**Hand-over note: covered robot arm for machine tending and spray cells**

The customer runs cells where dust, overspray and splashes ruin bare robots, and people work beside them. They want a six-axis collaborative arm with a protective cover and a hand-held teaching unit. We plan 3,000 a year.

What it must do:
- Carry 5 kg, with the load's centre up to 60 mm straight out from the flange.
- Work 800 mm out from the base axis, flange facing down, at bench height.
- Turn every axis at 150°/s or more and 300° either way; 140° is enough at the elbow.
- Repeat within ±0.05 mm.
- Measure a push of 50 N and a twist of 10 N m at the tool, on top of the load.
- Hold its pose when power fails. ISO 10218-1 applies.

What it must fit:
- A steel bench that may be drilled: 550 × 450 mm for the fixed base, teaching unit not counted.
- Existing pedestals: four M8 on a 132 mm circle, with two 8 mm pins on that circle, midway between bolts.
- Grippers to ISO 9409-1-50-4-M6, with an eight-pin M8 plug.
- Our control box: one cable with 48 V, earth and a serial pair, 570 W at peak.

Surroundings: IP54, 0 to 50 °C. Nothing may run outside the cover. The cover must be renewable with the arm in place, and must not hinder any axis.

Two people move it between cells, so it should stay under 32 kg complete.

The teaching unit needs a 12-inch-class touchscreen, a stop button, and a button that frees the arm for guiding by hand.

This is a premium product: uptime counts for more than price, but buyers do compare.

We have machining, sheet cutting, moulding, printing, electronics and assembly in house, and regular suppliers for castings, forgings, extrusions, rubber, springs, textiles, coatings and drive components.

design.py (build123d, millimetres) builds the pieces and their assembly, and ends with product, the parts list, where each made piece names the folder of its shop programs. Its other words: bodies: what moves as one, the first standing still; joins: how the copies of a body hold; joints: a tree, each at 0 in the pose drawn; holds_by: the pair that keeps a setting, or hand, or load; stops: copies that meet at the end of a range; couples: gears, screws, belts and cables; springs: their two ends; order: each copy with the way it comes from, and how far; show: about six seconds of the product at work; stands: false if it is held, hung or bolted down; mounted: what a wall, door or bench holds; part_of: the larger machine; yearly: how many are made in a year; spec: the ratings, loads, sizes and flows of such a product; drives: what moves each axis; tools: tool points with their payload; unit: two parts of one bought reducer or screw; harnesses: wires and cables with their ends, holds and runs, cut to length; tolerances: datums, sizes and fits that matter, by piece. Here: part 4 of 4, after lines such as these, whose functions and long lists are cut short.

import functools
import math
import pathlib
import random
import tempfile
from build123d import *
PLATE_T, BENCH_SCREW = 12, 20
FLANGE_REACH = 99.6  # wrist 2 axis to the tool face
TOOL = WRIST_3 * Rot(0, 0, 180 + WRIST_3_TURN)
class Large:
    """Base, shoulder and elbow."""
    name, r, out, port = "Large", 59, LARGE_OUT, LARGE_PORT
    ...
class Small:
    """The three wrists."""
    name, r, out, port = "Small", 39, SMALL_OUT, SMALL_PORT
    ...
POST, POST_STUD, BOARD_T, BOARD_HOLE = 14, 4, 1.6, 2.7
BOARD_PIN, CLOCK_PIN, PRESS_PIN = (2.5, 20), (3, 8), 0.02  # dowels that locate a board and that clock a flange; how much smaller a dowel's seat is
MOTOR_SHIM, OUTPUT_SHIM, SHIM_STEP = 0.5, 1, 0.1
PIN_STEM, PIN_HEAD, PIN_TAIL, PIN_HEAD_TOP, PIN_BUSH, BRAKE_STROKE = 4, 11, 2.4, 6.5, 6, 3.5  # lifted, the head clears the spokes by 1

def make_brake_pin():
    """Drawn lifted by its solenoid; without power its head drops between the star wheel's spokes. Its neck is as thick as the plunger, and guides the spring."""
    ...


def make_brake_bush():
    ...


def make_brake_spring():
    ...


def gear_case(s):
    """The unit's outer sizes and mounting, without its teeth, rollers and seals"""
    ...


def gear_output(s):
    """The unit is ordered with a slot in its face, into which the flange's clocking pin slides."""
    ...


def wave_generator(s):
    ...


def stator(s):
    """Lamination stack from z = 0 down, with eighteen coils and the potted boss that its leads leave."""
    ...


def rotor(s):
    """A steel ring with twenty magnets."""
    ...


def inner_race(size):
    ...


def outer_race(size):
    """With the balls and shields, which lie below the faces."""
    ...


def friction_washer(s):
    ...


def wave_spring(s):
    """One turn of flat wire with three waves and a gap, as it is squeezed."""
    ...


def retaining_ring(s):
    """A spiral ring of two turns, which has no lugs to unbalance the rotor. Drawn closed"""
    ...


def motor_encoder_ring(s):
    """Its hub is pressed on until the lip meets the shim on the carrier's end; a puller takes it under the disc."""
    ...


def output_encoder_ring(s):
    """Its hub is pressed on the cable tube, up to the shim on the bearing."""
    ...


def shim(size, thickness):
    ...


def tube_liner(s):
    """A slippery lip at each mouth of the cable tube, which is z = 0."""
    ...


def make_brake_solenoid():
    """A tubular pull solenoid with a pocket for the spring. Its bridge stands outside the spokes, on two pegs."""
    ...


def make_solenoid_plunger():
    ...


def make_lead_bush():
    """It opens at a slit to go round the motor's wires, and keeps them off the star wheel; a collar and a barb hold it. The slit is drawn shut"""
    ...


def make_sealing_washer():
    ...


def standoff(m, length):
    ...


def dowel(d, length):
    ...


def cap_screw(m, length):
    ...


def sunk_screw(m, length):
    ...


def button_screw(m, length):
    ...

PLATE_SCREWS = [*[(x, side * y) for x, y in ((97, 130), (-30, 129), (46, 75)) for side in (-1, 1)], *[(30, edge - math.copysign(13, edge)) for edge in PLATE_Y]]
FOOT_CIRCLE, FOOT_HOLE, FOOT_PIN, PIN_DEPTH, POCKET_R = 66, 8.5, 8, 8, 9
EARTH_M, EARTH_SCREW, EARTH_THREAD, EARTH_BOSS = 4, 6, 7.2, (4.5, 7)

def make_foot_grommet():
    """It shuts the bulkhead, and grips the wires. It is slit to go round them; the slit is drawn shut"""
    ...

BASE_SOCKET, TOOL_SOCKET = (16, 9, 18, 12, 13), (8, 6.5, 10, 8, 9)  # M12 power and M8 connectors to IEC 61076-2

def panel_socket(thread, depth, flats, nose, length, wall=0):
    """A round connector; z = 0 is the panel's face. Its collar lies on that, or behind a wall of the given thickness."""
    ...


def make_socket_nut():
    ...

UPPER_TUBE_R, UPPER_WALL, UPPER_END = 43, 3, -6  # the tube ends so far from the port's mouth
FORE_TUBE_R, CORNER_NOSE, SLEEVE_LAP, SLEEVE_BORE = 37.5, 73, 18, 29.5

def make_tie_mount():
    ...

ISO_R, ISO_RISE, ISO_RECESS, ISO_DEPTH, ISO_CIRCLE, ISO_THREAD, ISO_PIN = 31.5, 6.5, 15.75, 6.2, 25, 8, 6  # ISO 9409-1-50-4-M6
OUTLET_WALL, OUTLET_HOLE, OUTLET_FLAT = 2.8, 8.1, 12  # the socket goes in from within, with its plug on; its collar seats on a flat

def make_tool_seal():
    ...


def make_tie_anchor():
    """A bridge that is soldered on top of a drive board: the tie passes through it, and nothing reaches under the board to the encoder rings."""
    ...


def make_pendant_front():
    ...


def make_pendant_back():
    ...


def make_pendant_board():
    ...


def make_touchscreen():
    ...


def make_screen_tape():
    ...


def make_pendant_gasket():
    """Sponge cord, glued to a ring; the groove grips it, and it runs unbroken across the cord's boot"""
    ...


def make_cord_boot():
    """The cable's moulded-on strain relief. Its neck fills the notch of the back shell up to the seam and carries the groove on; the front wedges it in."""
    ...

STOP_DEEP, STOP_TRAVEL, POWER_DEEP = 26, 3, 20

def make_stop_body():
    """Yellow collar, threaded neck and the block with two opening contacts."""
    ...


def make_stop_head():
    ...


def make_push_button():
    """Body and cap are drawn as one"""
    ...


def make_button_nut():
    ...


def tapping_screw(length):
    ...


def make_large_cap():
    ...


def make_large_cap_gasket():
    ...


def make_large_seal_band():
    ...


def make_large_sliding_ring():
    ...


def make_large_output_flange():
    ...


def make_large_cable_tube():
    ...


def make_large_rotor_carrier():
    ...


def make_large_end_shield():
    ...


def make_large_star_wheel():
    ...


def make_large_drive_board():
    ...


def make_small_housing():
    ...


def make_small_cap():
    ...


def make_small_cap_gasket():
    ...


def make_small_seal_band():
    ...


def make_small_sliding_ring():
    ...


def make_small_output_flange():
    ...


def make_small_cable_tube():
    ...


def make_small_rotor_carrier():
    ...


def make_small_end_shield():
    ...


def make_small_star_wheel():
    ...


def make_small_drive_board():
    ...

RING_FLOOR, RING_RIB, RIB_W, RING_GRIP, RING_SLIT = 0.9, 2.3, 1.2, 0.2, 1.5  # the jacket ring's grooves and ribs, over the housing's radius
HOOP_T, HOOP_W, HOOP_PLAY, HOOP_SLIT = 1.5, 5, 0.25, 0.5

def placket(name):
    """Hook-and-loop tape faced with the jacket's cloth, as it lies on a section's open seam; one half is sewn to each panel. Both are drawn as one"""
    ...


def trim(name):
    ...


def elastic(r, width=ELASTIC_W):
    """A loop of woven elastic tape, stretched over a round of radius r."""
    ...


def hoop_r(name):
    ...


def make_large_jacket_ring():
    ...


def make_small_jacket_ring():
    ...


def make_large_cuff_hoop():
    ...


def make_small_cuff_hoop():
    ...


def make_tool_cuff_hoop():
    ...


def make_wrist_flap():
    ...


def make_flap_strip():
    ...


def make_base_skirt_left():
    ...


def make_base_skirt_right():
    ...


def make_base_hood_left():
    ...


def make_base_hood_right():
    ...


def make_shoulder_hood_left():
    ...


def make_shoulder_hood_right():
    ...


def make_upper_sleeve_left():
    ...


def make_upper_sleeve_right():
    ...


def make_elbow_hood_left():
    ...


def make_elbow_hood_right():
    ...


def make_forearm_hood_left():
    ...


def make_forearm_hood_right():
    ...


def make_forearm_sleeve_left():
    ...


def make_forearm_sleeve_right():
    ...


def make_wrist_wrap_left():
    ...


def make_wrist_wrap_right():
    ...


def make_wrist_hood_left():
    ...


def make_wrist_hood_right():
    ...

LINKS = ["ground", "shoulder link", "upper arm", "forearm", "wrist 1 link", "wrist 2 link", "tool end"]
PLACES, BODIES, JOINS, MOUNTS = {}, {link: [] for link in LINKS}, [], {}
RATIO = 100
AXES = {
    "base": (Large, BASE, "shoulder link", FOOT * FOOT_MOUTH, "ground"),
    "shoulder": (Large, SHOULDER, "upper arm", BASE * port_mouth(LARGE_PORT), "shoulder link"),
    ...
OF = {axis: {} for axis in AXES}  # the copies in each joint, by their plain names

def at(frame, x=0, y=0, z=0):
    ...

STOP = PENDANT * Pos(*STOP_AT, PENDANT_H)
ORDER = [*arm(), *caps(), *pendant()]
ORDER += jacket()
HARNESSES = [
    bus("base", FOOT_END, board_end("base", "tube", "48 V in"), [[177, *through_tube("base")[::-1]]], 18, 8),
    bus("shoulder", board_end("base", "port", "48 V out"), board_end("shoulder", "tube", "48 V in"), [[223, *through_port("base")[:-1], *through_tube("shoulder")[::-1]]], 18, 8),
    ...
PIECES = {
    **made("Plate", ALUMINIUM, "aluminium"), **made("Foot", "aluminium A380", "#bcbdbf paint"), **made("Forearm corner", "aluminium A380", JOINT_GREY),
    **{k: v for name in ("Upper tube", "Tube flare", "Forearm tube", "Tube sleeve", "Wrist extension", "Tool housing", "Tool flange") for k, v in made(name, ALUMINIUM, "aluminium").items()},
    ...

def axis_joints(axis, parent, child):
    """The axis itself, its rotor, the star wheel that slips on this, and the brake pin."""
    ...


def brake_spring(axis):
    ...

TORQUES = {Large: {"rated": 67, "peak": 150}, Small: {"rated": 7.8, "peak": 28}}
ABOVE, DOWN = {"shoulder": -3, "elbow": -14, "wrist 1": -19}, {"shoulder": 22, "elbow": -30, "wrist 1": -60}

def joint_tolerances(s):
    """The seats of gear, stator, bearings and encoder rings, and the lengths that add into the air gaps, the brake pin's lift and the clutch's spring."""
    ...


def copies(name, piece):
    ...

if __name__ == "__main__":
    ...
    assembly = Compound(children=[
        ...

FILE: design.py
        *copies("Large cap", make_large_cap()),  # Large cap
        *copies("Large cap gasket", make_large_cap_gasket()),  # Large cap gasket
        *copies("Large seal band", make_large_seal_band()),  # Large seal band
        *copies("Large sliding ring", make_large_sliding_ring()),  # Large sliding ring
        *copies("Large output flange", make_large_output_flange()),  # Large output flange
        *copies("Large cable tube", make_large_cable_tube()),  # Large cable tube
        *copies("Large rotor carrier", make_large_rotor_carrier()),  # Large rotor carrier
        *copies("Large end shield", make_large_end_shield()),  # Large end shield
        *copies("Large star wheel", make_large_star_wheel()),  # Large star wheel
        *copies("Large drive board", make_large_drive_board()),  # Large drive board
        *copies("Large reducer case", gear_case(Large)),  # Large reducer case
        *copies("Large reducer output", gear_output(Large)),  # Large reducer output
        *copies("Large wave generator", wave_generator(Large)),  # Large wave generator
        *copies("Large stator", stator(Large)),  # Large stator
        *copies("Large rotor", rotor(Large)),  # Large rotor
        *copies("Large rotor bearing inner ring", inner_race(Large.bearing)),  # Large rotor bearing inner ring
        *copies("Large rotor bearing outer ring", outer_race(Large.bearing)),  # Large rotor bearing outer ring
        *copies("Large tube bearing inner ring", inner_race(Large.tube_bearing)),  # Large tube bearing inner ring
        *copies("Large tube bearing outer ring", outer_race(Large.tube_bearing)),  # Large tube bearing outer ring
        *copies("Large friction washer", friction_washer(Large)),  # Large friction washer
        *copies("Large wave spring", wave_spring(Large)),  # Large wave spring
        *copies("Large retaining ring", retaining_ring(Large)),  # Large retaining ring
        *copies("Large tube liner", tube_liner(Large)),  # Large tube liner
        *copies("Large motor encoder ring", motor_encoder_ring(Large)),  # Large motor encoder ring
        *copies("Large output encoder ring", output_encoder_ring(Large)),  # Large output encoder ring
        *copies("Large motor ring shim", shim(Large.motor_shim, MOTOR_SHIM)),  # Large motor ring shim
        *copies("Large output ring shim", shim(Large.output_shim, OUTPUT_SHIM)),  # Large output ring shim
        *copies("Small housing", make_small_housing()),  # Small housing
        *copies("Small cap", make_small_cap()),  # Small cap
        *copies("Small cap gasket", make_small_cap_gasket()),  # Small cap gasket
        *copies("Small seal band", make_small_seal_band()),  # Small seal band
        *copies("Small sliding ring", make_small_sliding_ring()),  # Small sliding ring
        *copies("Small output flange", make_small_output_flange()),  # Small output flange
        *copies("Small cable tube", make_small_cable_tube()),  # Small cable tube
        *copies("Small rotor carrier", make_small_rotor_carrier()),  # Small rotor carrier
        *copies("Small end shield", make_small_end_shield()),  # Small end shield
        *copies("Small star wheel", make_small_star_wheel()),  # Small star wheel
        *copies("Small drive board", make_small_drive_board()),  # Small drive board
        *copies("Small reducer case", gear_case(Small)),  # Small reducer case
        *copies("Small reducer output", gear_output(Small)),  # Small reducer output
        *copies("Small wave generator", wave_generator(Small)),  # Small wave generator
        *copies("Small stator", stator(Small)),  # Small stator
        *copies("Small rotor", rotor(Small)),  # Small rotor
        *copies("Small rotor bearing inner ring", inner_race(Small.bearing)),  # Small rotor bearing inner ring
        *copies("Small rotor bearing outer ring", outer_race(Small.bearing)),  # Small rotor bearing outer ring
        *copies("Small tube bearing inner ring", inner_race(Small.tube_bearing)),  # Small tube bearing inner ring
        *copies("Small tube bearing outer ring", outer_race(Small.tube_bearing)),  # Small tube bearing outer ring
        *copies("Small friction washer", friction_washer(Small)),  # Small friction washer
        *copies("Small wave spring", wave_spring(Small)),  # Small wave spring
        *copies("Small retaining ring", retaining_ring(Small)),  # Small retaining ring
        *copies("Small tube liner", tube_liner(Small)),  # Small tube liner
        *copies("Small motor encoder ring", motor_encoder_ring(Small)),  # Small motor encoder ring
        *copies("Small output encoder ring", output_encoder_ring(Small)),  # Small output encoder ring
        *copies("Small motor ring shim", shim(Small.motor_shim, MOTOR_SHIM)),  # Small motor ring shim
        *copies("Small output ring shim", shim(Small.output_shim, OUTPUT_SHIM)),  # Small output ring shim
        *copies("Brake pin", make_brake_pin()),  # Brake pin
        *copies("Brake bush", make_brake_bush()),  # Brake bush
        *copies("Brake spring", make_brake_spring()),  # Brake spring
        *copies("Brake solenoid", make_brake_solenoid()),  # Brake solenoid
        *copies("Solenoid plunger", make_solenoid_plunger()),  # Solenoid plunger
        *copies("Lead bush", make_lead_bush()),  # Lead bush
        *copies("Tie mount", make_tie_mount()),  # Tie mount
        *copies("Tie anchor", make_tie_anchor()),  # Tie anchor
        *copies("Sealing washer", make_sealing_washer()),  # Sealing washer
        *copies("Foot grommet", make_foot_grommet()),  # Foot grommet
        *copies("Tool seal", make_tool_seal()),  # Tool seal
        *copies("Pendant front", make_pendant_front()),  # Pendant front
        *copies("Pendant back", make_pendant_back()),  # Pendant back
        *copies("Pendant board", make_pendant_board()),  # Pendant board
        *copies("Touchscreen", make_touchscreen()),  # Touchscreen
        *copies("Screen tape", make_screen_tape()),  # Screen tape
        *copies("Pendant gasket", make_pendant_gasket()),  # Pendant gasket
        *copies("Cord boot", make_cord_boot()),  # Cord boot
        *copies("Button nut", make_button_nut()),  # Button nut
        *copies("Power button", make_push_button()),  # Power button
        *copies("Free-drive button", make_push_button()),  # Free-drive button
        *copies("Stop button", make_stop_body()),  # Stop button
        *copies("Stop button head", make_stop_head()),  # Stop button head
        *copies("Base socket", panel_socket(*BASE_SOCKET)),  # Base socket
        *copies("Tool socket", panel_socket(*TOOL_SOCKET, OUTLET_WALL)),  # Tool socket
        *copies("Socket nut", make_socket_nut()),  # Socket nut
        *copies("Dowel pin", dowel(FOOT_PIN, 2 * PIN_DEPTH)),  # Dowel pin
        *copies("Board dowel", dowel(*BOARD_PIN)),  # Board dowel
        *copies("Clocking pin", dowel(*CLOCK_PIN)),  # Clocking pin
        *copies("Standoff M2.5x14", standoff(2.5, POST)),  # Standoff M2.5x14
        *copies("Standoff M3x28 with thread lock", standoff(3, Small.cap_post)),  # Standoff M3x28 with thread lock
        *copies("Standoff M3x35 with thread lock", standoff(3, Large.cap_post)),  # Standoff M3x35 with thread lock
        *copies("Screw M2.5x6 with thread lock", cap_screw(2.5, 6)),  # Screw M2.5x6 with thread lock
        *copies("Screw M2.5x8 with thread lock", cap_screw(2.5, 8)),  # Screw M2.5x8 with thread lock
        *copies("Screw M2.5x10 with thread lock", cap_screw(2.5, 10)),  # Screw M2.5x10 with thread lock
        *copies("Screw M3x8 with thread lock", cap_screw(3, 8)),  # Screw M3x8 with thread lock
        *copies("Screw M3x10 with thread lock", cap_screw(3, 10)),  # Screw M3x10 with thread lock
        *copies("Screw M3x12 with thread lock", cap_screw(3, 12)),  # Screw M3x12 with thread lock
        *copies("Screw M4x12 with thread lock", cap_screw(4, 12)),  # Screw M4x12 with thread lock
        *copies("Screw M4x16 with thread lock", cap_screw(4, 16)),  # Screw M4x16 with thread lock
        *copies("Screw M8x18 with thread lock", cap_screw(8, 18)),  # Screw M8x18 with thread lock
        *copies("Countersunk screw M4x10 with thread lock", sunk_screw(4, 10)),  # Countersunk screw M4x10 with thread lock
        *copies("Countersunk screw M3x8 with thread lock", sunk_screw(3, 8)),  # Countersunk screw M3x8 with thread lock
        *copies("Bench screw", sunk_screw(8, BENCH_SCREW)),  # Bench screw
        *copies("Cap screw", button_screw(3, 8)),  # Cap screw
        *copies("Earth screw", cap_screw(EARTH_M, EARTH_SCREW)),  # Earth screw
        *copies("Pendant screw", tapping_screw(9.5)),  # Pendant screw
        *copies("Base skirt left", make_base_skirt_left()),  # Base skirt left
        *copies("Base skirt right", make_base_skirt_right()),  # Base skirt right
        *copies("Base hood left", make_base_hood_left()),  # Base hood left
        *copies("Base hood right", make_base_hood_right()),  # Base hood right
        *copies("Shoulder hood left", make_shoulder_hood_left()),  # Shoulder hood left
        *copies("Shoulder hood right", make_shoulder_hood_right()),  # Shoulder hood right
        *copies("Upper sleeve left", make_upper_sleeve_left()),  # Upper sleeve left
        *copies("Upper sleeve right", make_upper_sleeve_right()),  # Upper sleeve right
        *copies("Elbow hood left", make_elbow_hood_left()),  # Elbow hood left
        *copies("Elbow hood right", make_elbow_hood_right()),  # Elbow hood right
        *copies("Forearm hood left", make_forearm_hood_left()),  # Forearm hood left
        *copies("Forearm hood right", make_forearm_hood_right()),  # Forearm hood right
        *copies("Forearm sleeve left", make_forearm_sleeve_left()),  # Forearm sleeve left
        *copies("Forearm sleeve right", make_forearm_sleeve_right()),  # Forearm sleeve right
        *copies("Wrist wrap left", make_wrist_wrap_left()),  # Wrist wrap left
        *copies("Wrist wrap right", make_wrist_wrap_right()),  # Wrist wrap right
        *copies("Wrist hood left", make_wrist_hood_left()),  # Wrist hood left
        *copies("Wrist hood right", make_wrist_hood_right()),  # Wrist hood right
        *copies("Wrist flap", make_wrist_flap()),  # Wrist flap
        *copies("Flap strip", make_flap_strip()),  # Flap strip
        *copies("Base skirt tape", placket("Base skirt")),  # Base skirt tape
        *copies("Base hood tape", placket("Base hood")),  # Base hood tape
        *copies("Shoulder hood tape", placket("Shoulder hood")),  # Shoulder hood tape
        *copies("Upper sleeve tape", placket("Upper sleeve")),  # Upper sleeve tape
        *copies("Elbow hood tape", placket("Elbow hood")),  # Elbow hood tape
        *copies("Forearm hood tape", placket("Forearm hood")),  # Forearm hood tape
        *copies("Forearm sleeve tape", placket("Forearm sleeve")),  # Forearm sleeve tape
        *copies("Wrist wrap tape", placket("Wrist wrap")),  # Wrist wrap tape
        *copies("Wrist hood tape", placket("Wrist hood")),  # Wrist hood tape
        *copies("Base hood seam", trim("Base hood seam")),  # Base hood seam
        *copies("Shoulder hood seam", trim("Shoulder hood seam")),  # Shoulder hood seam
        *copies("Upper sleeve seam", trim("Upper sleeve seam")),  # Upper sleeve seam
        *copies("Elbow hood seam", trim("Elbow hood seam")),  # Elbow hood seam
        *copies("Wrist wrap lower seam", trim("Wrist wrap lower seam")),  # Wrist wrap lower seam
        *copies("Wrist wrap upper seam", trim("Wrist wrap upper seam")),  # Wrist wrap upper seam
        *copies("Wrist hood seam", trim("Wrist hood seam")),  # Wrist hood seam
        *copies("Wrist hood tab", trim("Wrist hood tab")),  # Wrist hood tab
        *copies("Upper sleeve tab", trim("Upper sleeve tab")),  # Upper sleeve tab
        *copies("Shoulder hood tab", trim("Shoulder hood tab")),  # Shoulder hood tab
        *copies("Large jacket ring", make_large_jacket_ring()),  # Large jacket ring
        *copies("Small jacket ring", make_small_jacket_ring()),  # Small jacket ring
        *copies("Large cuff hoop", make_large_cuff_hoop()),  # Large cuff hoop
        *copies("Small cuff hoop", make_small_cuff_hoop()),  # Small cuff hoop
        *copies("Tool cuff hoop", make_tool_cuff_hoop()),  # Tool cuff hoop
        *copies("Elastic 120", elastic(Large.r + RING_FLOOR)),  # Elastic 120
        *copies("Elastic 86", elastic(UPPER_TUBE_R)),  # Elastic 86
        *copies("Elastic 80", elastic(Small.r + RING_FLOOR)),  # Elastic 80
        *copies("Elastic 75", elastic(FORE_TUBE_R)),  # Elastic 75
        *copies("Elastic at the tool", elastic(hoop_r("Tool cuff hoop"), HOOP_W)),  # Elastic at the tool
    ])

product = {
    "name": "Six-axis collaborative robot arm, 5 kg, with protective jacket and teach pendant",
    "yearly": 3000,
    "pieces": PIECES,
    "bodies": BODIES,
    "joins": JOINS,
    "joints": [*[joint for axis, parent, child in zip(AXES, LINKS, LINKS[1:]) for joint in axis_joints(axis, parent, child)],
               {"name": "stop", "type": "slide", "on": "ground", "moves": "stop head", "at": at(STOP), "axis": [0, 0, -1], "range": [0, STOP_TRAVEL], "holds_by": ["Stop button-1", "Stop button head-1"]}],
    "stops": [*[{"joint": f"{axis} brake", "at": end, "between": [of[a], of[b]]} for axis, of in OF.items()
                for end, a, b in ((0, "Solenoid plunger", "Brake solenoid"), (BRAKE_STROKE, "Brake pin", "end shield"))],
              {"joint": "stop", "at": STOP_TRAVEL, "between": ["Stop button head-1", "Stop button-1"]}],
    "couples": [{"follows": f"{axis} rotor", "drive": axis, "ratio": -RATIO, "between": [of["wave generator"], of["reducer output"]], "unit": True} for axis, of in OF.items()],
    "springs": [brake_spring(axis) for axis in AXES],
    "drives": [{"joint": axis, "by": [of["stator"], of["rotor"]], **TORQUES[AXES[axis][0]], "speed": 180, "brake": True} for axis, of in OF.items()],
    "tools": [{"on": "Tool flange-1", "at": at(TOOL, z=FLANGE_REACH), "payload_kg": 5}],
    "harnesses": HARNESSES,
    "order": ORDER,
    "show": [{"move": {**ABOVE, "base": 35, "wrist 2": -88}, "seconds": 1.2},
             {"move": DOWN, "seconds": 0.7},
             {"move": ABOVE, "seconds": 0.7},
             {"move": {"base": 150, "wrist 3": 240}, "seconds": 1.5},
             {"move": {**DOWN, "wrist 3": 360}, "seconds": 0.8},
             {"move": ABOVE, "seconds": 0.6},
             {"move": dict.fromkeys(AXES, 0), "seconds": 2.1}],
    "tolerances": {"Tool flange": {"general": "ISO 2768-mK", "datums": [[0, ISO_CIRCLE, FLANGE_REACH], [0, ISO_R, FLANGE_REACH - 3]],
                                   "features": [{"at": [0, ISO_R, FLANGE_REACH - 3], "size": "h8"}, {"at": [0, ISO_RECESS, FLANGE_REACH - 3], "size": "H7"},
                                                {"at": [ISO_CIRCLE, 0, FLANGE_REACH - 3], "size": "H7", "position": 0.05}]},
                   **joint_tolerances(Large), **joint_tolerances(Small)},
    "stands": False,
    "part_of": "robot cell, to whose bench the plate is screwed",
    "mounted": ["Plate-1", *[f"Bench screw-{k + 1}" for k in range(len(PLATE_SCREWS))]],
    "spec": {"grams": 28500, "volts": 48, "watts": 570, "ip": 54, "celsius": [0, 50], "mates": [["Tool flange-1", "PCD 50"], ["Tool flange-1", "M6"], ["Foot-1", "PCD 132"]]},
}
